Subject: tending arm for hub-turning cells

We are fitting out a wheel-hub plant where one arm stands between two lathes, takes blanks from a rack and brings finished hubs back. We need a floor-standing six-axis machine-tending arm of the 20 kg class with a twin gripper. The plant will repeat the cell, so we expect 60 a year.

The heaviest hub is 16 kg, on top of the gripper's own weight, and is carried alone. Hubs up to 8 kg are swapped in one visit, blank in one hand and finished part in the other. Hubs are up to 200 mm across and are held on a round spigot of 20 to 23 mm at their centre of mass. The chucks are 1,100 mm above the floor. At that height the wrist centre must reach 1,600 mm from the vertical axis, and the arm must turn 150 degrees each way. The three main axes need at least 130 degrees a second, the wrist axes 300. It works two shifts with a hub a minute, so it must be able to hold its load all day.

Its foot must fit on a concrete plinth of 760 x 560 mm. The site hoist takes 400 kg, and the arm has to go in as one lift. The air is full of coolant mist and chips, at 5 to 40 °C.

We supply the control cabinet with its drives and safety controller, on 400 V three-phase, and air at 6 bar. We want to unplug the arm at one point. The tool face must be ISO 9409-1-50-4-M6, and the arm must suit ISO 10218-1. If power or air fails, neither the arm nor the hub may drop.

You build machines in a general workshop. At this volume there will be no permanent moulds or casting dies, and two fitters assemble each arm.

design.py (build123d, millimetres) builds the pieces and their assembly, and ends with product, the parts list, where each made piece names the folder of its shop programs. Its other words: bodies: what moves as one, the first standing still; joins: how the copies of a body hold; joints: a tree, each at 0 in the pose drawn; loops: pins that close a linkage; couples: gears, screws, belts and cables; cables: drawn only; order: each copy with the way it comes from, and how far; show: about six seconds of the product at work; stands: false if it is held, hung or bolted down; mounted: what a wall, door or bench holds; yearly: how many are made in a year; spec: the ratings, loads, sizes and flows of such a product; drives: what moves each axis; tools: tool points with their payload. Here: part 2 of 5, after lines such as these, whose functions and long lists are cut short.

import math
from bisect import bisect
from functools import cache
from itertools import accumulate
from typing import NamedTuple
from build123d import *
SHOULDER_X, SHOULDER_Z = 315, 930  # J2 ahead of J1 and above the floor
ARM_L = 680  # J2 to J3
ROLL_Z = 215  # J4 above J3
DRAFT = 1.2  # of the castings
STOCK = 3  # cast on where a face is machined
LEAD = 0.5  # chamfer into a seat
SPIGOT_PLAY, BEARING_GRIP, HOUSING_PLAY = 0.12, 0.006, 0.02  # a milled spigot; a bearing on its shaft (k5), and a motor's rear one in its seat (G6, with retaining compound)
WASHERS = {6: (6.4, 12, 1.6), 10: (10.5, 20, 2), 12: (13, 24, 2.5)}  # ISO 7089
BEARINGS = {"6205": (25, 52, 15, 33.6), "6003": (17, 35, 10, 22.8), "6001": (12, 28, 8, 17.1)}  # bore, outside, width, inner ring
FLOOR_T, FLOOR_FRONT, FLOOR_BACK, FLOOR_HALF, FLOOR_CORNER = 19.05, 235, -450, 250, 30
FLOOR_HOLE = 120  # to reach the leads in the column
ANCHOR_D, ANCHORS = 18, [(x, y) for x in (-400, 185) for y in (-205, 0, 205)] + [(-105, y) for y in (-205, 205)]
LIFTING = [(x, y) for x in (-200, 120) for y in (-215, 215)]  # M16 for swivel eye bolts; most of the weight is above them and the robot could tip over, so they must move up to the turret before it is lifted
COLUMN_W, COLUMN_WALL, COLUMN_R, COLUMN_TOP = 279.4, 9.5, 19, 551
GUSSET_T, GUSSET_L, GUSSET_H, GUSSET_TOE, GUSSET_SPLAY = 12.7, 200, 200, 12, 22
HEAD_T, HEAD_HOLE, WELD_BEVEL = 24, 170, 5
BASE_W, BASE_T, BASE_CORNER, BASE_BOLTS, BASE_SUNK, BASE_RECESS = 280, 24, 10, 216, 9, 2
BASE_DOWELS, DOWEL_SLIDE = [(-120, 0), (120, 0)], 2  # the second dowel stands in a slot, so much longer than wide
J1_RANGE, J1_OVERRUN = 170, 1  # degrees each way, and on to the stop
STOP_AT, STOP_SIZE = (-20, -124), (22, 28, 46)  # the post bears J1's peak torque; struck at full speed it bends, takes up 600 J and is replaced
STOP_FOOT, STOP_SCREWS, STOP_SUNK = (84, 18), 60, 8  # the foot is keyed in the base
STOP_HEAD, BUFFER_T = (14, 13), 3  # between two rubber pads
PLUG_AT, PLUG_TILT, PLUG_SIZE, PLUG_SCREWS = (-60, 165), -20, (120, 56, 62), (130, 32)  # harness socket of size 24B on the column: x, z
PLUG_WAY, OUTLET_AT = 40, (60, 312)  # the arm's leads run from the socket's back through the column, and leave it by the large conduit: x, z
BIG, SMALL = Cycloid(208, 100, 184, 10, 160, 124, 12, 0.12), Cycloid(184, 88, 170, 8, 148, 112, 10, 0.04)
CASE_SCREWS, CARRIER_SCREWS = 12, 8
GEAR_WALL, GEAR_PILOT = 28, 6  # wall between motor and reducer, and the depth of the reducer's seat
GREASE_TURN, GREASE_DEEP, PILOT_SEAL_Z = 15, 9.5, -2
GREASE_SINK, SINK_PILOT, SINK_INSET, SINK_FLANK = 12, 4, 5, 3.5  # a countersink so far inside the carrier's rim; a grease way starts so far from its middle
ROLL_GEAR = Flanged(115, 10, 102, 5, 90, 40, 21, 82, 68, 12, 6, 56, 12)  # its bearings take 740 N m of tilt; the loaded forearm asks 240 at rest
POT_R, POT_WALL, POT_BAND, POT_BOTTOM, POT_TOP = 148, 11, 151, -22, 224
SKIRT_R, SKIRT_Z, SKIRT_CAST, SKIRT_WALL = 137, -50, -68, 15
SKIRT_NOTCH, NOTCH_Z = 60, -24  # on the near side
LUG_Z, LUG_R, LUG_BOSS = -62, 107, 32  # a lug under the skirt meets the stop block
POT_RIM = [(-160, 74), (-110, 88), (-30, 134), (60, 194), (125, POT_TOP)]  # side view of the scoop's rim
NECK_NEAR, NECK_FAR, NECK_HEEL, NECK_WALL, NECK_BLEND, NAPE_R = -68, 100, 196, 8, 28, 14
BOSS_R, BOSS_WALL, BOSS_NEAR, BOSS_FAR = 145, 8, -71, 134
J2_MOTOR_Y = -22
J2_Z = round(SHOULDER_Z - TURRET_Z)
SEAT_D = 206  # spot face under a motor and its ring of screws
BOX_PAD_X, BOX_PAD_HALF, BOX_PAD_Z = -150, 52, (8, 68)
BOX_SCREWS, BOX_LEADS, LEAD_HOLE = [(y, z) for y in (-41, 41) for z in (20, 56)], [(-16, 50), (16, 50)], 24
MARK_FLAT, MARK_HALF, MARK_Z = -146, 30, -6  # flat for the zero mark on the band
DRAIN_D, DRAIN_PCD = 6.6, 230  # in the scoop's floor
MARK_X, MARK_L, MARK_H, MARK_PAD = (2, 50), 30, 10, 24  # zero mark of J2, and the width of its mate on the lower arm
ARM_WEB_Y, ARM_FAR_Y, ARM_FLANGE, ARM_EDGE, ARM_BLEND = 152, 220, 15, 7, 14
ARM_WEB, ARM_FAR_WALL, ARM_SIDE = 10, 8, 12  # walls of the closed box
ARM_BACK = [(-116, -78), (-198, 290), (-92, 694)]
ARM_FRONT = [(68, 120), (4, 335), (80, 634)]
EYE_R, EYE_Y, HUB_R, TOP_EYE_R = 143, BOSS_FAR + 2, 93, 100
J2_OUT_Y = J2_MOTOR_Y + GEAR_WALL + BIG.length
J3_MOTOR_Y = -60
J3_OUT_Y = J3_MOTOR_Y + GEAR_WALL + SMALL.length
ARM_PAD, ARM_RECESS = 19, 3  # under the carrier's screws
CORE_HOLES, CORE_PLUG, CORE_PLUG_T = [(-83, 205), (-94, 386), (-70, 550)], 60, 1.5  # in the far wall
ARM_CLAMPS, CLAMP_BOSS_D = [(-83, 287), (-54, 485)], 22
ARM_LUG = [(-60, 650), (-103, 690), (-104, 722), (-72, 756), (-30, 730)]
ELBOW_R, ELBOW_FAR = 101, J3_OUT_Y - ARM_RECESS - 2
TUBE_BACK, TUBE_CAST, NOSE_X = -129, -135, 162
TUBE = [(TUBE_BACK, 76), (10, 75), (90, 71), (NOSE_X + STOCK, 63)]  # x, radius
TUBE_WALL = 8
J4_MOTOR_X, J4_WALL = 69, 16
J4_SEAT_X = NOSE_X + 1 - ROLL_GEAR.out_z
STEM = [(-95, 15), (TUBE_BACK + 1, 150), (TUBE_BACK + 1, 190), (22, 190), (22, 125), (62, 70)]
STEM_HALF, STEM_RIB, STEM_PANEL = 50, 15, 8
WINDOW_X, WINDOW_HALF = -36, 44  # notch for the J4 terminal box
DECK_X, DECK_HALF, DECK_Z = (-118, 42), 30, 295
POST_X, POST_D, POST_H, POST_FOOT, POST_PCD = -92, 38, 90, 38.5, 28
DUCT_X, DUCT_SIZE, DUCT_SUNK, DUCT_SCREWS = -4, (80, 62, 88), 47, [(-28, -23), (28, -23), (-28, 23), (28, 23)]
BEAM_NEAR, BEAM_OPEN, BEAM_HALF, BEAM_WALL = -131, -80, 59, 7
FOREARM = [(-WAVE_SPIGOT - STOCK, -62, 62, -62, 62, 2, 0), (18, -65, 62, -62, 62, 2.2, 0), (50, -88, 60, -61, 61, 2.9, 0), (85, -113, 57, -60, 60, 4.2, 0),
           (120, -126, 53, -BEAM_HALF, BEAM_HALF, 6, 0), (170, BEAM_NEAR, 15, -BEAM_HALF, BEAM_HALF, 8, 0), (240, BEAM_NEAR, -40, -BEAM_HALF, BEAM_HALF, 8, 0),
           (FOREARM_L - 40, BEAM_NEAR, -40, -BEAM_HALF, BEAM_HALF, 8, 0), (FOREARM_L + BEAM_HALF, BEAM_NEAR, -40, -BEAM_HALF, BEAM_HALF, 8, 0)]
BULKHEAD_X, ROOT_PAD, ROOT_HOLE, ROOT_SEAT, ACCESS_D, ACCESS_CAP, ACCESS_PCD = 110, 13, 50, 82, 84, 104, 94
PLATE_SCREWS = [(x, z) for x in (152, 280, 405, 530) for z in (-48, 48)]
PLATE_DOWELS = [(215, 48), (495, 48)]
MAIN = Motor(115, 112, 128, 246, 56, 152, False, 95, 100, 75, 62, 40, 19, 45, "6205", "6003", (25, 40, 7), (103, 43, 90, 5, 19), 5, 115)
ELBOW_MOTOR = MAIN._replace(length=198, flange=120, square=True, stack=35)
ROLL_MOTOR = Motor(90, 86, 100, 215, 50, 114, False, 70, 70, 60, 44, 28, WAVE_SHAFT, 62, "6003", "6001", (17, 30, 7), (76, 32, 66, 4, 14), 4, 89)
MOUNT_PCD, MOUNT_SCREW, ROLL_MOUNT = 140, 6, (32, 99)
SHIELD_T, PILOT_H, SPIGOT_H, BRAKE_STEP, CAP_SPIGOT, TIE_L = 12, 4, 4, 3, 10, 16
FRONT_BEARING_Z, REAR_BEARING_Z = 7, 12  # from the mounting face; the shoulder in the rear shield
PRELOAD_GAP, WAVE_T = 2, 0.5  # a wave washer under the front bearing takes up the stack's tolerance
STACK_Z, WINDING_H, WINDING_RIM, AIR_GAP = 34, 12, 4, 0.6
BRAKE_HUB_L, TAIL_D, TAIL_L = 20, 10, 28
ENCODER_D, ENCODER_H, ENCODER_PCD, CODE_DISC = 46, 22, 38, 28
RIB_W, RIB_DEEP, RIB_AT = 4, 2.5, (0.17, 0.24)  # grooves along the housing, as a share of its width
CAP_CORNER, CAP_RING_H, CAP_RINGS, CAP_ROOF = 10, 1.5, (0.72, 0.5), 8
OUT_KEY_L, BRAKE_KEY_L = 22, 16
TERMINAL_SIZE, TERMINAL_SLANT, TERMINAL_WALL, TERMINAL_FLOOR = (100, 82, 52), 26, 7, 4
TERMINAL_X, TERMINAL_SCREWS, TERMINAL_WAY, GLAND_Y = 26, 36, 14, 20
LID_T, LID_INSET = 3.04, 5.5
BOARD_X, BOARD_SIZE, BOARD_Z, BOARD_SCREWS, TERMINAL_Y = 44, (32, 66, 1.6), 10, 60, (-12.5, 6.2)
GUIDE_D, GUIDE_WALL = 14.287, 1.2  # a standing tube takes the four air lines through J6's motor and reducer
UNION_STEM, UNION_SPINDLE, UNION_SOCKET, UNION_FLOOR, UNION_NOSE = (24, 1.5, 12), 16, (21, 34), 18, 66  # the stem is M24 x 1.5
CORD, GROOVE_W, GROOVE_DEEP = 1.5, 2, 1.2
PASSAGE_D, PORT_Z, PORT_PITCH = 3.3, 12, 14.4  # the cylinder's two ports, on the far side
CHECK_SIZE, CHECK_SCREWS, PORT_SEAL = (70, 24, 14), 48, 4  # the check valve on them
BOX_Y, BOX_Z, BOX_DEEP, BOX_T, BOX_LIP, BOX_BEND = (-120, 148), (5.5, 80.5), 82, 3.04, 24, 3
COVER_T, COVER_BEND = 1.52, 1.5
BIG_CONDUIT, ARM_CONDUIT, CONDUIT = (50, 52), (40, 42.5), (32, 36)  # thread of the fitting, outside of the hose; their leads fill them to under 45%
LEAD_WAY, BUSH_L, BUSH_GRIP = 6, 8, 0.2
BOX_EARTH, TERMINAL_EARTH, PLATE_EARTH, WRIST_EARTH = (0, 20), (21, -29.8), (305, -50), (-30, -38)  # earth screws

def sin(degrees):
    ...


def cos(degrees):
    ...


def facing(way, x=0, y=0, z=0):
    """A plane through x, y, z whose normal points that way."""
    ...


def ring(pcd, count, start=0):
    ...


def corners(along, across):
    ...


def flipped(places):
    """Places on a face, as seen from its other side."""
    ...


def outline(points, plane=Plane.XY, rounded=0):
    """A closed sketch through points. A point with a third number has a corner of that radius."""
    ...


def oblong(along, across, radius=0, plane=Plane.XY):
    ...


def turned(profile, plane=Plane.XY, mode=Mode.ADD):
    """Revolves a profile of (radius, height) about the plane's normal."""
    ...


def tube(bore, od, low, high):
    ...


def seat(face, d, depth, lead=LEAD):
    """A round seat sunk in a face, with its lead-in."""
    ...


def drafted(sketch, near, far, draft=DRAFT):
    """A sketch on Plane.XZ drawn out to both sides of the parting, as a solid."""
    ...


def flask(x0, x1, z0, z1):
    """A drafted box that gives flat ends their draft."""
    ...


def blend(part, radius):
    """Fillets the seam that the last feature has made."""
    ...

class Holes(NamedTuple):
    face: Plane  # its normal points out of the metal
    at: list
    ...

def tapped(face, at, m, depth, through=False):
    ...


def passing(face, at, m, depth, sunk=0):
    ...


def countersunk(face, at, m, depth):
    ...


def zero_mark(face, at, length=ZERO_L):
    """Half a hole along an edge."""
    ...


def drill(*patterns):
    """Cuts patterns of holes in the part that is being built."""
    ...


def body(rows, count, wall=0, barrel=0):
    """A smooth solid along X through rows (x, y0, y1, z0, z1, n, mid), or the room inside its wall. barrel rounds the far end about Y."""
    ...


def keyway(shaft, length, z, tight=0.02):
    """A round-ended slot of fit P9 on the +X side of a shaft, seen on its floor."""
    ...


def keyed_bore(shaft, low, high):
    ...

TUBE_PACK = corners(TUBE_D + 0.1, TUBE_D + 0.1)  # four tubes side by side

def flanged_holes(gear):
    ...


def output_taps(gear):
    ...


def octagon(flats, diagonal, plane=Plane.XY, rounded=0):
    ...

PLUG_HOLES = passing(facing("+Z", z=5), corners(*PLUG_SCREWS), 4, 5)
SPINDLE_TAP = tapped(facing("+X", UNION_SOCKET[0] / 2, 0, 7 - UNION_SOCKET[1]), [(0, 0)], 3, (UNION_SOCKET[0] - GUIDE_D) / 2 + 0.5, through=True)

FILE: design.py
def make_air_union_spindle():
    """It stands with the wrist: its socket takes the guide tube, and a barb each air line."""
    (d, reach), collar = UNION_SOCKET, -UNION_STEM[2] - 0.1
    with BuildPart() as spindle:
        turned([(0, -reach), (d / 2, -reach), (d / 2, collar), (UNION_SPINDLE / 2, collar), (UNION_SPINDLE / 2, 45), (0, 45)])
        seat(facing("-Z", z=-reach), GUIDE_D + 0.05, reach - UNION_FLOOR)
        for x, y in TUBE_PACK:
            turned(tube(1.6, 2.6, 0, 7), facing("-Z", x, y, -UNION_FLOOR))
        drill(SPINDLE_TAP)
    return spindle.part


CHECK_HOLES = passing(facing("+Z", z=CHECK_SIZE[2]), [(-CHECK_SCREWS / 2, 0), (CHECK_SCREWS / 2, 0)], 4, CHECK_SIZE[2])
CHECK_OUTLETS = Holes(facing("-Z"), [(0, -PORT_PITCH / 2), (0, PORT_PITCH / 2)], PASSAGE_D, CHECK_SIZE[2] / 2 + 2)
CHECK_INLETS = tapped(facing("+X", CHECK_SIZE[0] / 2, 0, CHECK_SIZE[2] / 2), [(-PORT_PITCH / 2, 0), (PORT_PITCH / 2, 0)], 5, 5)


def make_check_valve():
    """Each chamber vents only while the other is fed, so the jaws keep their grip if the air fails or a tube bursts."""
    with BuildPart() as valve:
        extrude(oblong(*CHECK_SIZE[:2], 1), CHECK_SIZE[2])
        drill(CHECK_HOLES, CHECK_INLETS, CHECK_OUTLETS._replace(head=(PORT_SEAL + 2 * CORD + 0.1, GROOVE_DEEP)))
        drill(Holes(CHECK_INLETS.face, CHECK_INLETS.at, PASSAGE_D, CHECK_SIZE[0] / 2))
    return valve.part


# ================================================================ servo motors of J1 to J4
def rear_z(m):
    """Where the housing ends and the rear shield begins."""
    return m.length - m.cap - SHIELD_T


def brake_z(m):
    return rear_z(m) - BRAKE_STEP


def front_shield_profile(m):
    _, od, width, _ = BEARINGS[m.front]
    seal, lip, top, pilot, spigot = m.seal[1] / 2, m.seal[2] - PILOT_H, FRONT_BEARING_Z + width, m.pilot / 2 - 0.02, m.stator / 2
    rim = m.flange / 2 * (1.36 if m.square else 1)
    front = [(seal + LEAD, -PILOT_H), (pilot - LEAD, -PILOT_H), (pilot, LEAD - PILOT_H), (pilot, 0), (rim, 0)]
    back = [(rim, SHIELD_T), (spigot, SHIELD_T), (spigot, SHIELD_T + SPIGOT_H - LEAD), (spigot - LEAD, SHIELD_T + SPIGOT_H)]
    back += [(od / 2 + 5, SHIELD_T + SPIGOT_H), (od / 2 + 5, top)] if top > SHIELD_T + SPIGOT_H else []
    top = max(top, SHIELD_T + SPIGOT_H)
    bore = [(od / 2 + LEAD, top), (od / 2, top - LEAD), (od / 2, FRONT_BEARING_Z - PRELOAD_GAP), (seal - 2, FRONT_BEARING_Z - PRELOAD_GAP), (seal - 2, lip), (seal, lip), (seal, LEAD - PILOT_H)]
    return front + back + bore


def front_shield_holes(m):
    face = facing("+Z", z=SHIELD_T)
    mount = passing(face, corners(*ROLL_MOUNT), 5, SHIELD_T) if m == ROLL_MOTOR else passing(face, ring(MOUNT_PCD, 4, 45), MOUNT_SCREW, SHIELD_T)
    return {"tie": passing(facing("-Z"), ring(m.tie_pcd, 4, 45), m.tie, SHIELD_T, SHIELD_T / 2), "mount": mount}


def front_shield(m):
    with BuildPart() as shield:
        turned(front_shield_profile(m))
        if m != ROLL_MOTOR:  # its pilot closes the cycloidal reducer's room
            turned(tube(m.pilot - 2 * GROOVE_DEEP, m.pilot + 1, PILOT_SEAL_Z - GROOVE_W / 2, PILOT_SEAL_Z + GROOVE_W / 2), mode=Mode.SUBTRACT)
        if m.square:
            extrude(oblong(m.flange, m.flange, 10), 30, both=True, mode=Mode.INTERSECT)
        drill(*front_shield_holes(m).values())
    return shield.part


def housing_section(m):
    """The extruded profile: an octagon with four grooves on each flat."""
    a, b = m.flats / 2, m.diagonal / math.sqrt(2) - m.flats / 2
    grooves = sorted(round(way * share * m.flats) for way in (-1, 1) for share in RIB_AT)
    side = [(a, -b), *(p for y in grooves for p in ((a, y - RIB_W / 2), (a - RIB_DEEP, y - RIB_W / 4), (a - RIB_DEEP, y + RIB_W / 4), (a, y + RIB_W / 2))), (a, b)]
    return [(x * cos(turn) - y * sin(turn), x * sin(turn) + y * cos(turn)) for turn in (0, 90, 180, 270) for x, y in side]


def housing_bores(m):
    """Diameter and depth of the stator's seat and of the brake's room."""
    return (m.stator + 0.05, STACK_Z + m.stack - SHIELD_T), (m.brake[0] + 2, BRAKE_STEP + m.brake[1] + 2)


def housing_taps(m):
    """The profile's four screw ports are tapped at both ends."""
    return [tapped(end, ring(m.tie_pcd, 4, 45), m.tie, TIE_L - SHIELD_T / 2 + 2) for end in (facing("-Z", z=SHIELD_T), facing("+Z", z=rear_z(m)))]


def motor_housing(m):
    with BuildPart() as housing:
        extrude(outline(housing_section(m), Plane.XY.offset(SHIELD_T)), rear_z(m) - SHIELD_T)
        Hole(m.stator / 2 - WINDING_RIM / 2)
        with Locations(ring(m.tie_pcd, 4, 45)):
            Hole(housing_taps(m)[0].pilot()[0] / 2)
        stator, brake = housing_bores(m)
        seat(facing("-Z", z=SHIELD_T), *stator)
        seat(facing("+Z", z=rear_z(m)), *brake)
        drill(*housing_taps(m))
    return housing.part


def cap_room(m, play=0, plane=Plane.XY):
    """The spigot that carries the cap: round, with a flat that clocks it."""
    r = m.width / 2 - 7.5 + play
    with BuildSketch() as room:
        Circle(r)
        with Locations((r - 8, 0)):
            Rectangle(20, 2 * r, align=(Align.MIN, Align.CENTER), mode=Mode.SUBTRACT)
        fillet([v for v in room.vertices() if v.X > 0 and abs(v.Y) > 1], 10 + play)
    return plane * room.sketch


def lead_ways(m):
    """For the stator's lead and the brake's."""
    return ring(m.brake[2] - (2 if m == ROLL_MOTOR else 4), 2, -90)


def rear_shield_holes(m):
    top, inside = facing("+Z", z=SHIELD_T + CAP_SPIGOT), facing("-Z", z=-BRAKE_STEP)
    return {"tie": passing(facing("+Z", z=SHIELD_T), ring(m.tie_pcd, 4, 45), m.tie, SHIELD_T, SHIELD_T / 2),
            "encoder": tapped(top, ring(ENCODER_PCD, 2, 90), 3, 5),
            "leads": Holes(top, lead_ways(m), LEAD_WAY, SHIELD_T + CAP_SPIGOT + BRAKE_STEP, through=True),
            "brake": tapped(inside, ring(m.brake[2], 3), m.brake[3], 9),
            "cap": tapped(facing("+X", m.width / 2 - 15.5, 0, SHIELD_T + CAP_SPIGOT / 2), [(-12, 0), (12, 0)], 4, 7)}


def rear_shield(m):
    """Its origin is the housing's end. The brake's disc rubs on its inner face."""
    _, od, _, land = BEARINGS[m.rear]
    with BuildPart() as shield:
        extrude(octagon(m.flats, m.diagonal), SHIELD_T)
        extrude(cap_room(m, 0, Plane.XY.offset(SHIELD_T)), CAP_SPIGOT)
        turned(tube(0, housing_bores(m)[1][0] - SPIGOT_PLAY, -BRAKE_STEP, 0))
        seat(facing("-Z", z=-BRAKE_STEP), od + HOUSING_PLAY, BRAKE_STEP + REAR_BEARING_Z)
        Hole(land / 2 + 1.6)
        drill(*rear_shield_holes(m).values())
    return shield.part


BEARING_STEPS = (1, 7)


def shaft_steps(m):
    """Each diameter of the rotor shaft, and the height at which it ends."""
    bore, _, width, land = BEARINGS[m.front]
    rear, _, rear_width, _ = BEARINGS[m.rear]
    return [(m.shaft - 0.01, -PILOT_H - 1), (bore + BEARING_GRIP, FRONT_BEARING_Z + width), (round(land) - 2, STACK_Z - 8), (m.rotor_bore + 4, STACK_Z - 2), (m.rotor_bore - 0.03, STACK_Z + m.stack + 2),
            (m.brake[4] + 5, brake_z(m) - BRAKE_HUB_L - 0.5), (m.brake[4] - 0.01, rear_z(m) + REAR_BEARING_Z - rear_width), (rear + BEARING_GRIP, rear_z(m) + REAR_BEARING_Z), (TAIL_D - 0.03, rear_z(m) + REAR_BEARING_Z + TAIL_L)]


def shaft_profile(m, stock=0):
    """stock is left on the bearings' seats for grinding."""
    profile, low, last = [(0, -m.shaft_end)], -m.shaft_end, 0
    steps = [(d + stock * (k in BEARING_STEPS), high) for k, (d, high) in enumerate(shaft_steps(m))]
    for (d, high), after in zip(steps, [d for d, _ in steps[1:]] + [0]):
        profile += [(d / 2 - 0.4, low), (d / 2, low + 0.4)] if d > last else [(d / 2, low)]
        profile += [(d / 2, high - 0.4), (d / 2 - 0.4, high)] if d > after else [(d / 2, high)]
        low, last = high, d
    return profile + [(0, low)]


def shaft_keys(m):
    """Shaft diameter, length and height of each key."""
    return [(m.shaft, OUT_KEY_L, 3 + OUT_KEY_L / 2 - m.shaft_end), (m.brake[4], BRAKE_KEY_L, brake_z(m) - 0.5 - BRAKE_HUB_L / 2)]


def shaft_tap(m):
    return tapped(facing("-Z", z=-m.shaft_end), [(0, 0)], 5 if m == ROLL_MOTOR else 6, 14)


def rotor_shaft(m):
    with BuildPart() as shaft:
        turned(shaft_profile(m))
        for key in shaft_keys(m):
            extrude(keyway(*key), 6, mode=Mode.SUBTRACT)
        drill(shaft_tap(m))
    return shaft.part


def stator(m):
    r, rim, bore, top = m.stator / 2, m.stator / 2 - WINDING_RIM, m.rotor / 2 + AIR_GAP, STACK_Z + m.stack
    with BuildPart() as part:
        turned([(bore, STACK_Z), (bore + 1.5, STACK_Z), (bore + 1.5, STACK_Z - WINDING_H, 3), (rim, STACK_Z - WINDING_H, 3), (rim, STACK_Z), (r, STACK_Z),
                (r, top), (rim, top), (rim, top + WINDING_H, 3), (bore + 1.5, top + WINDING_H, 3), (bore + 1.5, top), (bore, top)])
        with Locations((0, 0, STACK_Z + m.stack / 2)), PolarLocations(bore, 12):
            Box(2.4, 2, m.stack, mode=Mode.SUBTRACT)  # mouths of the slots
    return part.part


def magnet_rotor(m):
    with BuildPart() as rotor:
        turned(tube(m.rotor_bore, m.rotor, STACK_Z - 2, STACK_Z + m.stack + 2))
        with Locations((0, 0, STACK_Z + m.stack / 2)), PolarLocations(m.rotor / 2, 10):
            Box(5, 1.5, m.stack + 4, mode=Mode.SUBTRACT)  # between the magnets
    return rotor.part


def brake_holes(m):
    """In the brake's coordinates: z runs from the friction face toward the stator."""
    _, length, pcd, screw, _ = m.brake
    return passing(facing("+Z", z=length), ring(pcd, 3), screw, length, screw + 0.5 + (length - screw - 0.5 + 7.5) % 5)


def brake_body(m):
    od, length, pcd, screw, bore = m.brake
    with BuildPart() as brake:
        turned([(pcd / 2 - screw, 0), (od / 2, 0), (od / 2, length - 1), (od / 2 - 1, length), (bore / 2 + 6.5, length), (bore / 2 + 6.5, 7.1), (pcd / 2 - screw, 7.1)])
        drill(brake_holes(m), Holes(facing("+Z", z=length), flipped(lead_ways(m)[:1]), LEAD_WAY, length))
    return brake.part


def brake_disc(m):
    _, _, pcd, screw, bore = m.brake
    with BuildPart() as disc:
        turned([(0, 0.5), (bore / 2 + 5.5, 0.5), (bore / 2 + 5.5, 0.1), (pcd / 2 - screw - 1, 0.1), (pcd / 2 - screw - 1, 7), (bore / 2 + 5.5, 7), (bore / 2 + 5.5, BRAKE_HUB_L + 0.5), (0, BRAKE_HUB_L + 0.5)])
        keyed_bore(bore, 0, BRAKE_HUB_L + 1)
    return disc.part


ENCODER_HOLES = passing(facing("+Z", z=ENCODER_H), ring(ENCODER_PCD, 2, 90), 3, ENCODER_H, 6)


def make_encoder_head():
    with BuildPart() as head:
        turned(tube(0, ENCODER_D, 0, ENCODER_H))
        seat(facing("-Z"), CODE_DISC + 1, ENCODER_H - 3, 0)
        drill(ENCODER_HOLES)
    return head.part


def make_encoder_disc():
    with BuildPart() as disc:
        turned([(TAIL_D / 2, 2), (9, 2), (9, 15), (CODE_DISC / 2, 15), (CODE_DISC / 2, ENCODER_H - 4), (TAIL_D / 2, ENCODER_H - 4)])
    return disc.part


def cap_holes(m):
    side = facing("+X", m.width / 2)
    return {"cap": countersunk(side, [(-12, CAP_SPIGOT / 2), (12, CAP_SPIGOT / 2)], 4, 15.5),
            "box": tapped(side, [(way * TERMINAL_SCREWS / 2, m.cap - TERMINAL_X) for way in (-1, 1)], 5, 9),
            "leads": Holes(side, [(0, m.cap - TERMINAL_X)], TERMINAL_WAY, 16, through=True)}


def motor_cap(m):
    """Its origin is the rear shield's outer face."""
    top = m.cap - len(CAP_RINGS) * CAP_RING_H
    with BuildPart() as cap:
        extrude(oblong(m.width, m.width, CAP_CORNER), top)
        chamfer(cap.faces().sort_by(Axis.Z)[-1].edges(), 1)
        for k, share in enumerate(CAP_RINGS):
            turned(tube(0, round(share * m.width), top + k * CAP_RING_H, top + (k + 1) * CAP_RING_H))
        extrude(cap_room(m, 0.05), m.cap - CAP_ROOF, mode=Mode.SUBTRACT)
        drill(*cap_holes(m).values())
    return cap.part


def make_main_front_shield():
    return front_shield(MAIN)


def make_main_motor_housing():
    return motor_housing(MAIN)


def make_main_rotor_shaft():
    return rotor_shaft(MAIN)


def make_main_rear_shield():
    return rear_shield(MAIN)


def make_main_motor_cap():
    return motor_cap(MAIN)


def make_elbow_front_shield():
    return front_shield(ELBOW_MOTOR)


def make_elbow_motor_housing():
    return motor_housing(ELBOW_MOTOR)


def make_elbow_rotor_shaft():
    return rotor_shaft(ELBOW_MOTOR)


def make_roll_front_shield():
    return front_shield(ROLL_MOTOR)


def make_roll_motor_housing():
    return motor_housing(ROLL_MOTOR)


def make_roll_rotor_shaft():
    return rotor_shaft(ROLL_MOTOR)


def make_roll_rear_shield():
    return rear_shield(ROLL_MOTOR)


def make_roll_motor_cap():
    return motor_cap(ROLL_MOTOR)


# ---------------------------------------------------------------- terminal box; z points away from the motor, x toward its shaft
LID_L = TERMINAL_SIZE[0] - TERMINAL_SLANT
LID_SCREWS = [(LID_L / 2 + u, v) for u, v in corners(LID_L - 2 * LID_INSET, TERMINAL_SIZE[1] - 2 * LID_INSET)]
GLAND_FACE = Plane((TERMINAL_SIZE[0] - TERMINAL_SLANT / 2, 0, TERMINAL_SIZE[2] - TERMINAL_SLANT / 2), (0, 1, 0), (1, 0, 1))
BOARD_AT = [(BOARD_X, -BOARD_SCREWS / 2), (BOARD_X, BOARD_SCREWS / 2)]
TERMINAL_HOLES = {"box": passing(facing("+Z", z=TERMINAL_FLOOR), [(TERMINAL_X, way * TERMINAL_SCREWS / 2) for way in (-1, 1)], 5, TERMINAL_FLOOR),
                  "leads": Holes(facing("+Z", z=TERMINAL_FLOOR), [(TERMINAL_X, 0)], TERMINAL_WAY, TERMINAL_FLOOR, through=True),
                  "lid": tapped(facing("+Z", z=TERMINAL_SIZE[2]), LID_SCREWS, 3, 8),
                  "board": tapped(facing("+Z", z=BOARD_Z), BOARD_AT, 3, BOARD_Z, through=True),
                  "earth": tapped(facing("+Z", z=BOARD_Z), [TERMINAL_EARTH], 4, BOARD_Z, through=True),
                  "glands": Holes(GLAND_FACE, [(-GLAND_Y, 0), (GLAND_Y, 0)], 16, 10, 1.5),
                  "ways": Holes(GLAND_FACE, [(-GLAND_Y, 0), (GLAND_Y, 0)], 11, 34, through=True)}
LID_HOLES = countersunk(facing("+Z", z=LID_T), LID_SCREWS, 3, LID_T)
BOARD_HOLES = Holes(facing("+Z", z=BOARD_SIZE[2]), [(0, y) for _, y in BOARD_AT], 3.2, BOARD_SIZE[2], through=True)


def terminal_room(ledges=False):
    """Plan of the box's inside, above or below the ledges that carry the board."""
    near, far, half = TERMINAL_WALL, LID_L - 5, TERMINAL_SIZE[1] / 2 - TERMINAL_WALL
    if ledges:
        return outline([(near, 8 - half), (far, 8 - half), (far, half - 8), (near, half - 8)], rounded=6.5)
    return outline([(near, 8 - half), (near + 8, -half), (far - 8, -half), (far, 8 - half), (far, half - 8), (far - 8, half), (near + 8, half), (near, half - 8)], rounded=6.5)


def terminal_plan():
    long, wide, _ = TERMINAL_SIZE
    return outline([(0, -wide / 2), (long, -wide / 2), (long, wide / 2), (0, wide / 2)], rounded=4)


def make_terminal_box():
    high = TERMINAL_SIZE[2]
    with BuildPart() as box:
        extrude(terminal_plan(), high)
        extrude(oblong(120, 80, 0, GLAND_FACE), 30, mode=Mode.SUBTRACT)
        extrude(Plane.XY.offset(BOARD_Z) * terminal_room(), high, mode=Mode.SUBTRACT)
        extrude(Plane.XY.offset(TERMINAL_FLOOR) * terminal_room(ledges=True), BOARD_Z, mode=Mode.SUBTRACT)
        drill(*TERMINAL_HOLES.values())
    return box.part


def lid_outline():
    half = TERMINAL_SIZE[1] / 2
    return outline([(0, -half, 4), (LID_L, -half, 1), (LID_L, half, 1), (0, half, 4)])


def make_terminal_lid():
    with BuildPart() as lid:
        extrude(lid_outline(), LID_T)
        drill(LID_HOLES)
    return lid.part


def make_terminal_board():
    with BuildPart() as board:
        extrude(oblong(*BOARD_SIZE[:2]), BOARD_SIZE[2])
        drill(BOARD_HOLES)
    return board.part


# ================================================================ column and base
def floor_outline():
    return outline([(FLOOR_BACK, -FLOOR_HALF, FLOOR_CORNER), (FLOOR_FRONT, -FLOOR_HALF, 5), (FLOOR_FRONT, FLOOR_HALF, 5), (FLOOR_BACK, FLOOR_HALF, FLOOR_CORNER)])


ANCHOR_HOLES = Holes(facing("+Z", z=FLOOR_T), ANCHORS, ANCHOR_D, FLOOR_T, through=True)
FLOOR_WAY = Holes(ANCHOR_HOLES.face, [(0, 0)], FLOOR_HOLE, FLOOR_T, through=True)
LIFTING_TAPS = tapped(ANCHOR_HOLES.face, LIFTING, 16, FLOOR_T, through=True)


def make_floor_plate():
    with BuildPart() as plate:
        extrude(floor_outline(), FLOOR_T)
        drill(ANCHOR_HOLES, FLOOR_WAY, LIFTING_TAPS)
    return plate.part


PLUG_FACE = facing("-Y", PLUG_AT[0], -COLUMN_W / 2, PLUG_AT[1]).rotated((0, 90 - PLUG_TILT, 0))
OUTLET_HOLE = Holes(facing("-Y", OUTLET_AT[0], -COLUMN_W / 2, OUTLET_AT[1]), [(0, 0)], BIG_CONDUIT[0], COLUMN_WALL, 1.5, through=True)
COLUMN_HOLES = [tapped(PLUG_FACE, PLUG_HOLES.at, 4, COLUMN_WALL, through=True), Holes(PLUG_FACE, [(0, 0)], PLUG_WAY, COLUMN_WALL, through=True), OUTLET_HOLE]


def make_column():
    with BuildPart() as column:
        extrude(oblong(COLUMN_W, COLUMN_W, COLUMN_R, Plane.XY.offset(FLOOR_T)), COLUMN_TOP - FLOOR_T)
        extrude(oblong(COLUMN_W - 2 * COLUMN_WALL, COLUMN_W - 2 * COLUMN_WALL, COLUMN_R - COLUMN_WALL), COLUMN_TOP, mode=Mode.SUBTRACT)
        drill(*COLUMN_HOLES)
    return column.part


def gusset_outline():
    return outline([(0, 0), (GUSSET_L, 0), (GUSSET_L, GUSSET_TOE), (GUSSET_TOE, GUSSET_H), (0, GUSSET_H)])


def make_gusset():
    with BuildPart() as gusset:
        extrude(gusset_outline(), GUSSET_T)
    return gusset.part


HEAD_TAPS = tapped(facing("+Z", z=HEAD_T), corners(BASE_BOLTS, BASE_BOLTS), 16, HEAD_T, through=True)
HEAD_DOWELS = Holes(facing("+Z", z=HEAD_T), BASE_DOWELS, 7.98, 12, reamed=True)


def head_outline():
    with BuildSketch() as head:
        add(oblong(BASE_W, BASE_W, COLUMN_R))
        Circle(HEAD_HOLE / 2, mode=Mode.SUBTRACT)
    return head.sketch


def make_column_head():
    with BuildPart() as head:
        extrude(head_outline(), HEAD_T)
        chamfer(head.faces().sort_by(Axis.Z)[0].outer_wire().edges(), WELD_BEVEL)
        drill(HEAD_TAPS, HEAD_DOWELS)
    return head.part


STOP_PLACES = [(-STOP_SCREWS / 2, 0), (STOP_SCREWS / 2, 0)]
STOP_SEAT = facing("+Z", *STOP_AT, BASE_T - STOP_SUNK)
BASE_HOLES = {"column": passing(facing("+Z", z=BASE_T), corners(BASE_BOLTS, BASE_BOLTS), 16, BASE_T, BASE_SUNK),
              "carrier": passing(facing("-Z"), ring(BIG.out_pcd, CARRIER_SCREWS), BIG.out_screw, BASE_T),
              "stop": tapped(STOP_SEAT, STOP_PLACES, 12, BASE_T - STOP_SUNK, through=True),
              "dowel": Holes(facing("-Z"), BASE_DOWELS[:1], 8.02, 14, reamed=True)}


def dowel_slot(face, at, d):
    """It lies along the line of the two dowels, so their pitch need not be exact."""
    with BuildSketch() as slot:
        with Locations(at):
            SlotCenterToCenter(DOWEL_SLIDE, d)
    return face * slot.sketch


def base_slot():
    dowel = BASE_HOLES["dowel"]
    return dowel_slot(dowel.face, BASE_DOWELS[1], dowel.d)


def stop_notch():
    half, inner = STOP_FOOT[0] / 2 + 0.05, STOP_SIZE[1] / 2 + 7
    return outline([(-half, -2 * inner), (half, -2 * inner), (half, inner, 6.5), (-half, inner, 6.5)], STOP_SEAT)


def make_base():
    with BuildPart() as base:
        extrude(oblong(BASE_W, BASE_W, BASE_CORNER), BASE_T)
        seat(facing("+Z", z=BASE_T), BIG.carrier, BASE_RECESS)
        extrude(stop_notch(), STOP_SUNK, dir=(0, 0, 1), mode=Mode.SUBTRACT)
        extrude(base_slot(), BASE_HOLES["dowel"].depth, dir=(0, 0, 1), mode=Mode.SUBTRACT)
        drill(*BASE_HOLES.values())
    return base.part


STOP_H = STOP_SUNK + STOP_SIZE[2]
STOP_HOLES = passing(facing("+Z", z=STOP_FOOT[1]), STOP_PLACES, 12, STOP_FOOT[1])
J1_MARKS = {"block": zero_mark(facing("+Z", z=STOP_H), (0, -STOP_SIZE[1] / 2 - 1), 10), "turret": zero_mark(facing("-Z", z=NOTCH_Z), (STOP_AT[0], 1 - MARK_FLAT), MARK_Z - NOTCH_Z)}


def stop_outline():
    half = [(STOP_FOOT[0] / 2, 0), (STOP_FOOT[0] / 2, STOP_FOOT[1]), (STOP_SIZE[0] / 2, STOP_FOOT[1], 4), (STOP_SIZE[0] / 2, STOP_H)]
    return outline(half + [(-p[0], *p[1:]) for p in half[::-1]], facing("-Y", y=-STOP_SIZE[1] / 2))


def make_stop_block():
    with BuildPart() as block:
        extrude(stop_outline(), STOP_SIZE[1], dir=(0, 1, 0))
        for way in (-1, 1):
            extrude(oblong(STOP_SIZE[0], 2 * STOP_SIZE[1], 0, facing("+Z", way * (STOP_HEAD[0] + STOP_SIZE[0]) / 2, 0, STOP_H)), -STOP_HEAD[1], mode=Mode.SUBTRACT)
        drill(STOP_HOLES, J1_MARKS["block"])
    return block.part


def buffer_outline():
    return oblong(STOP_SIZE[1], STOP_HEAD[1], 1)


def make_stop_buffer():
    with BuildPart() as buffer:
        extrude(buffer_outline(), BUFFER_T)
    return buffer.part


# ================================================================ cable box on the turret, in the turret's coordinates
BOX_BACK = BOX_PAD_X - BOX_DEEP
BOX_MID = (BOX_PAD_X - BOX_DEEP / 2, sum(BOX_Z) / 2)
COVER_SCREWS = [(y, z) for y in (BOX_Y[0] + BOX_LIP - 9, BOX_Y[1] - BOX_LIP + 9) for z in (BOX_Z[0] + 16, BOX_Z[1] - 16)]
BOX_HOLES = {"turret": passing(facing("-X", BOX_PAD_X - BOX_T), flipped(BOX_SCREWS), 6, BOX_T),
             "earth": passing(facing("-X", BOX_PAD_X - BOX_T), flipped([BOX_EARTH]), 4, BOX_T),
             "leads": Holes(facing("-X", BOX_PAD_X - BOX_T), flipped(BOX_LEADS), LEAD_HOLE, BOX_T, through=True),
             "in": Holes(facing("-Y", BOX_MID[0], BOX_Y[0], BOX_MID[1]), [(0, 0)], BIG_CONDUIT[0] + 0.5, BOX_T, through=True),
             "out": Holes(facing("+Y", BOX_MID[0], BOX_Y[1], BOX_MID[1]), [(0, 0)], ARM_CONDUIT[0] + 0.5, BOX_T, through=True),
             "cover": tapped(facing("-X", BOX_BACK), flipped(COVER_SCREWS), 3, BOX_T, through=True)}
COVER_HOLES = passing(facing("-X", BOX_BACK - COVER_T), flipped(COVER_SCREWS), 3, COVER_T)
COVER_FRONT, COVER_Z = BOX_PAD_X - 0.5, (BOX_Z[0] - COVER_BEND - COVER_T, BOX_Z[1] + COVER_BEND + COVER_T)


def cable_box_outline(z):
    (near, far), t, r = BOX_Y, BOX_T, BOX_BEND
    outside = [(BOX_BACK, near + BOX_LIP), (BOX_BACK, near, r + t), (BOX_PAD_X, near, r + t), (BOX_PAD_X, far, r + t), (BOX_BACK, far, r + t), (BOX_BACK, far - BOX_LIP)]
    inside = [(BOX_BACK + t, far - BOX_LIP), (BOX_BACK + t, far - t, r), (BOX_PAD_X - t, far - t, r), (BOX_PAD_X - t, near + t, r), (BOX_BACK + t, near + t, r), (BOX_BACK + t, near + BOX_LIP)]
    return outline(outside + inside, Plane.XY.offset(z))


def make_cable_box():
    with BuildPart() as box:
        extrude(cable_box_outline(BOX_Z[0]), BOX_Z[1] - BOX_Z[0], dir=(0, 0, 1))
        drill(*BOX_HOLES.values())
    return box.part


def make_box_strip():
    """It fills the gap between an edge of the box and the cover, up to the cover's bend."""
    with BuildPart() as strip:
        extrude(cable_box_outline(0), COVER_BEND, dir=(0, 0, 1))
        extrude(oblong(2 * COVER_BEND, 3 * BOX_Y[1], 0, facing("+Z", BOX_BACK)), COVER_BEND, mode=Mode.SUBTRACT)
    return strip.part


def make_cable_box_cover():
    (low, high), t, r, front = COVER_Z, COVER_T, COVER_BEND, COVER_FRONT
    outside = [(front, low), (BOX_BACK - t, low, r + t), (BOX_BACK - t, high, r + t), (front, high)]
    inside = [(front, high - t), (BOX_BACK, high - t, r), (BOX_BACK, low + t, r), (front, low + t)]
    with BuildPart() as cover:
        extrude(outline(outside + inside, Plane.XZ.offset(-BOX_Y[0])), BOX_Y[1] - BOX_Y[0], dir=(0, 1, 0))
        drill(COVER_HOLES)
    return cover.part


# ================================================================ turret
J1_MOTOR, J1_SEAT = facing("+Z", z=GEAR_WALL), facing("-Z")
J2_MOTOR, J2_SEAT = facing("-Y", SHOULDER_X, J2_MOTOR_Y, J2_Z), facing("+Y", SHOULDER_X, J2_MOTOR_Y + GEAR_WALL, J2_Z)
BOX_PAD = facing("-X", BOX_PAD_X)


def case_holes(face, gear):
    return passing(face, ring(gear.pcd, CASE_SCREWS), gear.screw, GEAR_WALL)


def motor_taps(face):
    return tapped(face, ring(MOUNT_PCD, 4, 45), MOUNT_SCREW, 16)


def grease_taps(face, gear):
    """Inlet and outlet, between the case's screws."""
    return tapped(face, ring(gear.pcd, 2, GREASE_TURN), 5, GREASE_DEEP)


def grease_sinks(face, gear):
    """In the floor of the reducer's seat, inside the case's O-ring: each grease way is drilled square to the flank of one"""
    floor = Plane(face.offset(-GEAR_WALL).origin, face.x_dir, -face.z_dir)
    return Holes(floor, flipped(ring(gear.carrier - 2 * SINK_INSET, 2, GREASE_TURN)), SINK_PILOT, GREASE_SINK / 2 + 1, sink=GREASE_SINK)


def grease_ways(face, gear):
    """From each countersink to the floor of its port"""
    ways = []
    for inner, outer in zip(ring(gear.carrier - 2 * (SINK_INSET - SINK_FLANK), 2, GREASE_TURN), grease_taps(face, gear).at):
        start, end = face.from_local_coords((*inner, GREASE_SINK / 2 - SINK_FLANK - GEAR_WALL)), face.from_local_coords((*outer, -GREASE_DEEP - 1))
        ways.append(Holes(Plane(start, z_dir=start - end).offset(3), [(0, 0)], PASSAGE_D, round((start - end).length) + 3))
    return ways


def gear_seats(motor, back, gear, spot, lead=LEAD):
    """Spot face and pilot for a motor on one side of a wall, and the reducer's seat on the other."""
    seat(motor.offset(STOCK), spot, STOCK, 0)
    seat(motor, MAIN.pilot, GEAR_WALL)
    seat(back.offset(GEAR_PILOT), gear.od, GEAR_PILOT, lead)
    drill(case_holes(motor, gear), motor_taps(motor), grease_taps(motor, gear), grease_sinks(motor, gear))
    drill(*grease_ways(motor, gear))


BOX_TAPS = tapped(BOX_PAD, flipped(BOX_SCREWS), 6, 9)
EARTH_TAP = tapped(BOX_PAD, flipped([BOX_EARTH]), 4, 9)
BOX_WAYS = Holes(BOX_PAD, flipped(BOX_LEADS), LEAD_HOLE, POT_WALL + 6, through=True)
MARK_AT = (sum(MARK_X) / 2, BOSS_R + MARK_H + 1)
J2_MARKS = {"turret": zero_mark(facing("+Y", SHOULDER_X, BOSS_FAR - 2, J2_Z), flipped([MARK_AT])[0]), "arm": zero_mark(facing("-Y", y=EYE_Y), MARK_AT)}
DRAINS = Holes(J1_MOTOR.offset(STOCK + 1), ring(DRAIN_PCD, 4, 45), DRAIN_D, GEAR_WALL + GEAR_PILOT + STOCK + 3, through=True)


def mark_outline(y, more=0):
    left, right, top = SHOULDER_X + MARK_X[0] - more, SHOULDER_X + MARK_X[1] + more, J2_Z + BOSS_R + MARK_H + more
    return outline([(left, J2_Z + BOSS_R - 7), (right, J2_Z + BOSS_R - 16), (right, top, 4), (left, top, 4)], Plane.XZ.offset(-y))

def lug_outline():
    """Each flank lies flat on its buffer at the end of J1's overrun."""
    reach, turn = STOP_HEAD[0] / 2 + BUFFER_T, J1_RANGE + J1_OVERRUN
    flanks = [[(Rot(0, 0, way * turn) * Pos(STOP_AT[0] + way * reach, y)).position for y in (-POT_R, 8 - LUG_R)[::way]] for way in (-1, 1)]
    return outline([(p.X, p.Y) for flank in flanks for p in flank], Plane.XY.offset(SKIRT_Z))


def skirt_notch():
    return oblong(SKIRT_NOTCH, 70, 0, facing("+Z", 0, -SKIRT_R - 5, NOTCH_Z))


@cache
def turret_shell():
    """The turret's outside as cast, with the scoop and the neck still full."""
    slope = math.tan(math.radians(DRAFT))
    reach = math.dist((NECK_HEEL, POT_BOTTOM), (SHOULDER_X, J2_Z))
    rise = math.degrees(math.atan2(J2_Z - POT_BOTTOM, SHOULDER_X - NECK_HEEL) - math.asin((BOSS_R - 2) / reach))
    chin = (SHOULDER_X + (BOSS_R - 2) * sin(rise), J2_Z - (BOSS_R - 2) * cos(rise))  # where the neck runs into the boss
    nape = SHOULDER_X - BOSS_R + 1.5

    def side(y):
        drop = abs(y) * slope
        with BuildSketch(Plane.XZ.offset(-y)) as sketch:
            with BuildLine():
                Spline([(x, z - drop) for x, z in POT_RIM], tangents=[(1, 0.2), (1, 0)])
                Line((POT_RIM[-1][0], POT_TOP - drop), (nape + drop - NAPE_R, POT_TOP - drop))
                cove = JernArc((nape + drop - NAPE_R, POT_TOP - drop), (1, 0), NAPE_R, 80)
                Polyline(cove @ 1, (SHOULDER_X, POT_TOP + NAPE_R - drop), (chin[0] - drop, chin[1] + drop), (NECK_HEEL - drop, POT_BOTTOM + drop),
                         (POT_RIM[0][0], POT_BOTTOM + drop), (POT_RIM[0][0], POT_RIM[0][1] - drop))
            make_face()
        return sketch.sketch

    with BuildPart() as shell:
        with BuildSketch(Plane.XY.offset(POT_BOTTOM - 5)) as plan:
            Circle(POT_R)
            with Locations((0, NECK_NEAR)):
                Rectangle(SHOULDER_X + BOSS_R, NECK_FAR - NECK_NEAR, align=Align.MIN)
            fillet([v for v in plan.vertices() if 0 < v.X < POT_R], NECK_BLEND)
        extrude(amount=POT_TOP + 40)
        loft([side(y) for y in (-POT_R - 10, 0, POT_R + 10)], ruled=True, mode=Mode.INTERSECT)
        rim = [e for e in shell.edges() if abs(math.hypot(e.center().X, e.center().Y) - POT_R) < 0.1 and e.bounding_box().min.Z > POT_RIM[0][1] - 10 and e.bounding_box().size.X > 5]
        fillet(rim, 5)
        turned([(0, SKIRT_CAST), (SKIRT_R - 1, SKIRT_CAST), (SKIRT_R + 1, POT_BOTTOM - 5, 3), (POT_BAND, POT_BOTTOM - 2, 8), (POT_BAND, 0, 6), (POT_R - 6, 9), (0, 9)])
        add(flask(-2 * POT_R, 2 * SHOULDER_X, SKIRT_CAST + 0.5, 2 * POT_TOP), mode=Mode.INTERSECT)
        near, far, hollow = -BOSS_NEAR, -BOSS_FAR - STOCK, BOSS_R - BOSS_WALL - 3
        shoulder = facing("-Y", SHOULDER_X, 0, J2_Z)
        turned([(0, far), (BOSS_R + far * slope, far), (BOSS_R, 0), (BOSS_R - near * slope, near, 5), (0, near)], shoulder)
        floor, back, eye = -J2_MOTOR_Y + STOCK, -J2_MOTOR_Y - GEAR_WALL - GEAR_PILOT, MAIN.pilot / 2 - STOCK
        turned([(0, near), (hollow + 1, near), (hollow - 1, floor, 6), (eye, floor), (eye - 1, 0), (eye, back), (hollow - 3, back, 8), (hollow + 1, far), (0, far)], shoulder, Mode.SUBTRACT)
        add(drafted(outline([(BOX_PAD_X - STOCK, BOX_PAD_Z[0]), (-POT_R + 20, BOX_PAD_Z[0]), (-POT_R + 20, BOX_PAD_Z[1]), (BOX_PAD_X - STOCK, BOX_PAD_Z[1])], Plane.XZ), -BOX_PAD_HALF, BOX_PAD_HALF))
        extrude(mark_outline(BOSS_FAR - 2 - MARK_L), MARK_L, dir=(0, 1, 0), taper=DRAFT)
    return shell.part


@cache
def turret_rooms():
    """What cores keep free: the scoop with the skirt's inside, and the neck."""
    inner, eye = POT_R - POT_WALL, MAIN.pilot / 2 - STOCK
    with BuildPart() as scoop:
        turned([(0, SKIRT_CAST), (SKIRT_R - SKIRT_WALL + 1, SKIRT_CAST), (SKIRT_R - SKIRT_WALL - 1, -GEAR_PILOT, 4), (eye, -GEAR_PILOT), (eye, GEAR_WALL + STOCK), (inner, GEAR_WALL + STOCK, 10), (inner, POT_TOP + 2), (0, POT_TOP + 2)])
        boss = oblong(LUG_BOSS, 30, 5, Plane.XY.offset(SKIRT_CAST).rotated((0, 0, math.degrees(math.atan(STOP_AT[0] / -STOP_AT[1])))) * Pos(0, LUG_R + 15))
        extrude(boss, -SKIRT_CAST, mode=Mode.SUBTRACT)
    with BuildPart() as neck:
        low, high = POT_BOTTOM + NECK_WALL + 2, POT_TOP - NECK_WALL - 2
        with BuildSketch(Plane.XZ.offset(-NECK_FAR)) as window:
            add(outline([(POT_R + 4, low), (NECK_HEEL - 5, low), (SHOULDER_X + 30, low + 108), (SHOULDER_X, high), (POT_R + 4, high)]))
            with Locations((SHOULDER_X, J2_Z)):
                Circle(BOSS_R + 1, mode=Mode.SUBTRACT)
            fillet(window.vertices(), 6)
        extrude(amount=NECK_FAR - NECK_NEAR - NECK_WALL)
    return scoop.part, neck.part


def make_turret():
    with BuildPart() as turret:
        add(turret_shell())
        add(turret_rooms(), mode=Mode.SUBTRACT)
        seat(facing("-Z", z=SKIRT_CAST), 2 * POT_R, LUG_Z - SKIRT_CAST, 0)
        extrude(oblong(3 * POT_R, 3 * POT_R, 0, Plane.XY.offset(SKIRT_Z)) - lug_outline(), SKIRT_Z - SKIRT_CAST, dir=(0, 0, -1), mode=Mode.SUBTRACT)
        extrude(skirt_notch(), NOTCH_Z - SKIRT_CAST, dir=(0, 0, -1), mode=Mode.SUBTRACT)
        seat(facing("+Y", SHOULDER_X, BOSS_FAR + STOCK, J2_Z), 2 * BOSS_R + 10, STOCK, 0)
        extrude(oblong(2 * BOX_PAD_HALF + 20, 2 * BOX_PAD_Z[1] + 2, 0, BOX_PAD), 10, mode=Mode.SUBTRACT)
        extrude(oblong(4 * MARK_HALF, 10, 0, facing("-Z", 0, MARK_FLAT - 5, MARK_Z)), 30, mode=Mode.SUBTRACT)
        gear_seats(J1_MOTOR, J1_SEAT, BIG, SEAT_D, 0)  # the reducer's case has the lead-in
        gear_seats(J2_MOTOR, J2_SEAT, BIG, SEAT_D)
        drill(BOX_TAPS, BOX_WAYS, EARTH_TAP, DRAINS, J1_MARKS["turret"], J2_MARKS["turret"])
    return turret.part


# ================================================================ lower arm
ARM_ENDS = [(0, J2_OUT_Y, BIG), (ARM_L, J3_OUT_Y, SMALL)]
ARM_HOLES = [passing(facing("+Y", 0, y + ARM_PAD + STOCK, z), ring(gear.out_pcd, CARRIER_SCREWS), gear.out_screw, ARM_PAD + STOCK)._replace(head=(WASHERS[gear.out_screw][1] + 1, STOCK))
             for z, y, gear in ARM_ENDS]
ARM_FAR = facing("+Y", y=ARM_FAR_Y)
ARM_CLAMP_TAPS = tapped(ARM_FAR, flipped(ARM_CLAMPS), 8, 14)
ARM_CLAMP_WAYS = Holes(ARM_FAR, ARM_CLAMP_TAPS.at, ARM_CLAMP_TAPS.pilot()[0], ARM_FAR_Y - ARM_WEB_Y, through=True)
PLUG_SEATS = [facing("+Y", x, ARM_FAR_Y, z) for x, z in CORE_HOLES]
J3_MARKS = {"arm": zero_mark(facing("-Y", 0, J3_OUT_Y - ARM_RECESS, ARM_L), (TOP_EYE_R, 0)), "elbow": zero_mark(facing("+Y", y=ELBOW_FAR), (TOP_EYE_R, 0))}


def arm_outline(inset=0):
    """The bowed beam between the two eyes, on the parting."""
    with BuildSketch() as sketch:
        with BuildLine():
            ThreePointArc(ARM_BACK)
            Polyline(ARM_BACK[2], (0, ARM_L + 30), ARM_FRONT[2])
            ThreePointArc(ARM_FRONT[::-1])
            Polyline(ARM_FRONT[0], (0, -30), ARM_BACK[0])
        make_face()
        if inset:
            offset(amount=-inset, kind=Kind.INTERSECTION)
            for z, radius in ((0, EYE_R), (ARM_L, TOP_EYE_R)):
                with Locations((0, z)):
                    Circle(radius + inset - ARM_FLANGE + 1.5, mode=Mode.SUBTRACT)
            fillet(sketch.vertices(), 6)
    return Plane.XZ.offset(-ARM_FAR_Y) * sketch.sketch


def below_rim(radius, y, more=1):
    """The radius of a drafted cup at y."""
    return radius - (ARM_FAR_Y - y) * math.tan(math.radians(DRAFT)) * more


@cache
def arm_shell():
    """The lower arm's outside as cast: a bowed beam between two eyes."""
    deep, low, top = ARM_FAR_Y - ARM_WEB_Y, J2_OUT_Y - ARM_RECESS - STOCK, J3_OUT_Y - ARM_RECESS - STOCK
    with BuildPart() as arm:
        extrude(arm_outline(), deep, dir=(0, -1, 0), taper=DRAFT)
        fillet(arm.faces().sort_by(Axis.Y)[0].edges().filter_by(GeomType.LINE, reverse=True), ARM_EDGE)
        turned([(0, low), (HUB_R, low), (HUB_R + 1, EYE_Y, 4), (below_rim(EYE_R + 1, EYE_Y), EYE_Y), (EYE_R + 1, ARM_FAR_Y), (0, ARM_FAR_Y)], facing("+Y"))
        blend(arm, ARM_BLEND)
        turned([(0, top), (below_rim(TOP_EYE_R + 2, top), top), (TOP_EYE_R + 2, ARM_FAR_Y), (0, ARM_FAR_Y)], facing("+Y", z=ARM_L))
        blend(arm, ARM_BLEND)
        extrude(outline(ARM_LUG, Plane.XZ.offset(-ARM_FAR_Y), 6), deep + 10, dir=(0, -1, 0), taper=DRAFT)
        pad = oblong(MARK_PAD, 3 * MARK_H, 4, facing("+Y", MARK_AT[0], EYE_Y, BOSS_R - MARK_H / 2))
        extrude(pad, ARM_WEB_Y - EYE_Y + 2, taper=-DRAFT)
    return arm.part


@cache
def arm_rooms():
    """What the core keeps free: the box between the eyes with its three holes, and a cup behind each hub."""
    deep, pad = ARM_FAR_Y - ARM_FAR_WALL - ARM_WEB_Y - ARM_WEB, ARM_PAD + STOCK
    with BuildPart() as rooms:
        extrude(Pos(0, -ARM_FAR_WALL, 0) * arm_outline(ARM_SIDE), deep, dir=(0, -1, 0))
        for x, z in ARM_CLAMPS:
            turned(tube(0, CLAMP_BOSS_D, ARM_WEB_Y, ARM_FAR_Y), facing("+Y", x, 0, z), Mode.SUBTRACT)
        fillet([edge for face in rooms.faces().filter_by(Axis.Y) for edge in face.edges()], 4)
        for face in PLUG_SEATS:
            turned(tube(0, CORE_PLUG - 2 * STOCK, -ARM_FAR_WALL - 5, 0), face)
        cup, step = EYE_R - ARM_FLANGE + 2, EYE_Y + ARM_FLANGE
        turned([(0, J2_OUT_Y + pad), (HUB_R - 14, J2_OUT_Y + pad, 4), (HUB_R - 13, step, 5), (below_rim(cup, step, 1.5), step, 8), (cup, ARM_FAR_Y), (0, ARM_FAR_Y)], facing("+Y"))
        cup = TOP_EYE_R - ARM_FLANGE + 3
        turned([(0, J3_OUT_Y + pad), (below_rim(cup, J3_OUT_Y + pad, 1.3), J3_OUT_Y + pad, 8), (cup, ARM_FAR_Y), (0, ARM_FAR_Y)], facing("+Y", z=ARM_L))
    return rooms.part


def make_lower_arm():
    with BuildPart() as arm:
        add(arm_shell())
        add(arm_rooms(), mode=Mode.SUBTRACT)
        for z, y, gear in ARM_ENDS:
            seat(facing("-Y", 0, y - ARM_RECESS - STOCK, z), 2 * TOP_EYE_R + 10, STOCK, 0)
            seat(facing("-Y", 0, y - ARM_RECESS, z), gear.carrier, ARM_RECESS)
        for face in PLUG_SEATS:
            seat(face, CORE_PLUG, ARM_FAR_WALL + 1)
        drill(*ARM_HOLES, ARM_CLAMP_WAYS, J2_MARKS["arm"], J3_MARKS["arm"])
        drill(ARM_CLAMP_TAPS)
    return arm.part


# ================================================================ elbow housing
J3_MOTOR, J3_SEAT = facing("-Y", y=J3_MOTOR_Y), facing("+Y", y=J3_MOTOR_Y + GEAR_WALL)
ROLL = facing("+X", z=ROLL_Z)
J4_MOTOR, DECK = facing("-X", J4_MOTOR_X, 0, ROLL_Z), facing("+Z", z=DECK_Z)
J4_TAPS = tapped(ROLL.offset(J4_SEAT_X), flanged_holes(ROLL_GEAR).at, ROLL_GEAR.screw, 12)
J4_MOTOR_TAPS = tapped(J4_MOTOR, corners(*ROLL_MOUNT), 5, 10)  # reached through the tube's open back
DECK_TAPS = [tapped(DECK, [(POST_X, 0)], 10, 14), tapped(DECK, [(DUCT_X + u, v) for u, v in DUCT_SCREWS], 5, 10)]
ELBOW_MARK = zero_mark(ROLL.offset(NOSE_X), (-TUBE[-1][1] - 1, 0))


@cache
def elbow_shell():
    """The elbow housing's outside as cast."""
    slope = math.tan(math.radians(DRAFT))
    with BuildPart() as shell:
        add(drafted(outline(STEM, Plane.XZ), -STEM_HALF, STEM_HALF))
        fillet([e for e in shell.edges() if abs(abs(e.center().Y) - STEM_HALF) < 0.1], 4)
        with BuildSketch() as panel:
            add(outline(STEM[:2] + [(STEM[2][0], 230), (STEM[3][0], 230)] + STEM[4:]))
            offset(amount=-STEM_RIB, kind=Kind.INTERSECTION)
        for way in (-1, 1):
            extrude(Plane.XZ.offset(way * STEM_HALF) * panel.sketch, STEM_PANEL, dir=(0, way, 0), taper=30, mode=Mode.SUBTRACT)
        near, far = STOCK - J3_MOTOR_Y, -ELBOW_FAR - STOCK
        turned([(0, far), (ELBOW_R + far * slope, far), (ELBOW_R, 0), (ELBOW_R - near * slope, near, 3), (0, near)], facing("-Y"))
        blend(shell, 4)
        turned([(0, TUBE_CAST), (TUBE[0][1] - 2.5, TUBE_CAST), (TUBE[0][1] - 2.5, TUBE_BACK), (TUBE[0][1], TUBE_BACK + 3), *((r, x, 300) for x, r in TUBE[1:-1]), TUBE[-1][::-1], (0, TUBE[-1][0])], ROLL)
        add(flask(TUBE_CAST + 0.1, NOSE_X + STOCK - 0.1, -2 * ELBOW_R, 2 * ROLL_Z), mode=Mode.INTERSECT)
        with BuildSketch(ROLL.offset(STEM[2][0] + STEM_RIB / 2)) as cove:
            Circle(TUBE[1][1] - 0.5)
            Rectangle(2 * (STEM_HALF - STEM_PANEL - 0.2), 95, align=(Align.CENTER, Align.MAX))
            fillet([v for v in cove.vertices() if -90 < v.Y < -1], 16)
        extrude(cove.sketch, STEM[3][0] - STEM[2][0] - STEM_RIB)
        add(drafted(outline([(DECK_X[0], ROLL_Z + 50), (DECK_X[1], ROLL_Z + 50), (DECK_X[1], DECK_Z + STOCK), (DECK_X[0], DECK_Z + STOCK)], Plane.XZ), -DECK_HALF, DECK_HALF))
    return shell.part


@cache
def elbow_rooms():
    """What cores keep free: the tube with the stem, and the room of the J3 reducer."""
    with BuildPart() as motor_room:
        wall, eye, nose = J4_MOTOR_X - STOCK, ROLL_MOTOR.pilot / 2 - STOCK, ROLL_GEAR.body / 2 - STOCK
        turned([(0, TUBE_CAST), (TUBE[0][1] - TUBE_WALL, TUBE_CAST), (TUBE[2][1] - TUBE_WALL, wall, 6), (eye, wall), (eye, wall + J4_WALL + 2 * STOCK),
                (nose, wall + J4_WALL + 2 * STOCK), (nose, NOSE_X + STOCK), (0, NOSE_X + STOCK)], ROLL)
        extrude(oblong(2 * DECK_HALF + 20, 20, 0, ROLL.offset(TUBE_CAST) * Pos(0, 69)), wall - TUBE_CAST, mode=Mode.SUBTRACT)
        with BuildSketch(Plane.XZ) as stem:
            add(outline(STEM))
            offset(amount=-TUBE_WALL, kind=Kind.INTERSECTION)
            Circle(ELBOW_R + 1, mode=Mode.SUBTRACT)
            fillet(stem.vertices(), 5)
        extrude(amount=STEM_HALF - STEM_PANEL - TUBE_WALL, both=True)
    with BuildPart() as gear_room:
        near, back, far, eye = STOCK - J3_MOTOR_Y, -J3_MOTOR_Y - GEAR_WALL - GEAR_PILOT, -ELBOW_FAR - STOCK, MAIN.pilot / 2 - STOCK
        turned([(0, far), (SMALL.od / 2 + 2, far), (SMALL.od / 2 + 1.5, back), (eye, back), (eye, near), (0, near)], facing("-Y"))
    return motor_room.part, gear_room.part


def window_outline():
    return outline([(TUBE_BACK - 20, -WINDOW_HALF), (WINDOW_X, -WINDOW_HALF, 10), (WINDOW_X, WINDOW_HALF, 10), (TUBE_BACK - 20, WINDOW_HALF)], facing("-Y", 0, -42, ROLL_Z))


def make_elbow_housing():
    with BuildPart() as elbow:
        add(elbow_shell())
        add(elbow_rooms(), mode=Mode.SUBTRACT)
        seat(facing("+Y", y=ELBOW_FAR + STOCK), 2 * ELBOW_R + 4, STOCK, 0)
        gear_seats(J3_MOTOR, J3_SEAT, SMALL, SMALL.pcd + 17, 0)  # the reducer's case has the lead-in
        extrude(window_outline(), 40, mode=Mode.SUBTRACT)
        extrude(oblong(400, 100, 0, DECK), 10, mode=Mode.SUBTRACT)
        seat(facing("-X", TUBE_CAST, 0, ROLL_Z), 160, TUBE_BACK - TUBE_CAST, 0)
        seat(ROLL.offset(NOSE_X + STOCK), 140, STOCK, 0)
        seat(ROLL.offset(NOSE_X), ROLL_GEAR.od + 1, NOSE_X - J4_SEAT_X, 0)
        seat(ROLL.offset(J4_SEAT_X), ROLL_GEAR.body, J4_SEAT_X - J4_MOTOR_X - J4_WALL)
        seat(J4_MOTOR.offset(STOCK + 1), ROLL_MOTOR.flange + 3, STOCK + 1, 0)
        seat(J4_MOTOR, ROLL_MOTOR.pilot, J4_WALL, 0)
        drill(J4_TAPS, J4_MOTOR_TAPS, *DECK_TAPS, ELBOW_MARK, J3_MARKS["elbow"])
    return elbow.part


# ================================================================ forearm
ROOT, BULKHEAD, BEAM_FACE = facing("-X"), facing("+X", BULKHEAD_X), facing("+Y", y=BEAM_OPEN)
ROOT_HOLES = passing(facing("+X", ROOT_PAD), output_taps(ROLL_GEAR).at, ROLL_GEAR.out_screw, ROOT_PAD)
ACCESS_TAPS = tapped(BULKHEAD, ring(ACCESS_PCD, 4, 45), 4, BEAM_WALL + 1, through=True)
PLATE_TAPS = tapped(BEAM_FACE, PLATE_SCREWS, 6, 14)
PLATE_PINS = Holes(BEAM_FACE, PLATE_DOWELS, 5.98, 7, reamed=True)
FOREARM_MARK = zero_mark(ROOT, (FOREARM[0][1] - 1, 0))


@cache
def forearm_shell():
    """The root swells toward the near side and runs on as a flat beam, beside the wrist."""
    return body(FOREARM, 48, barrel=BEAM_HALF)
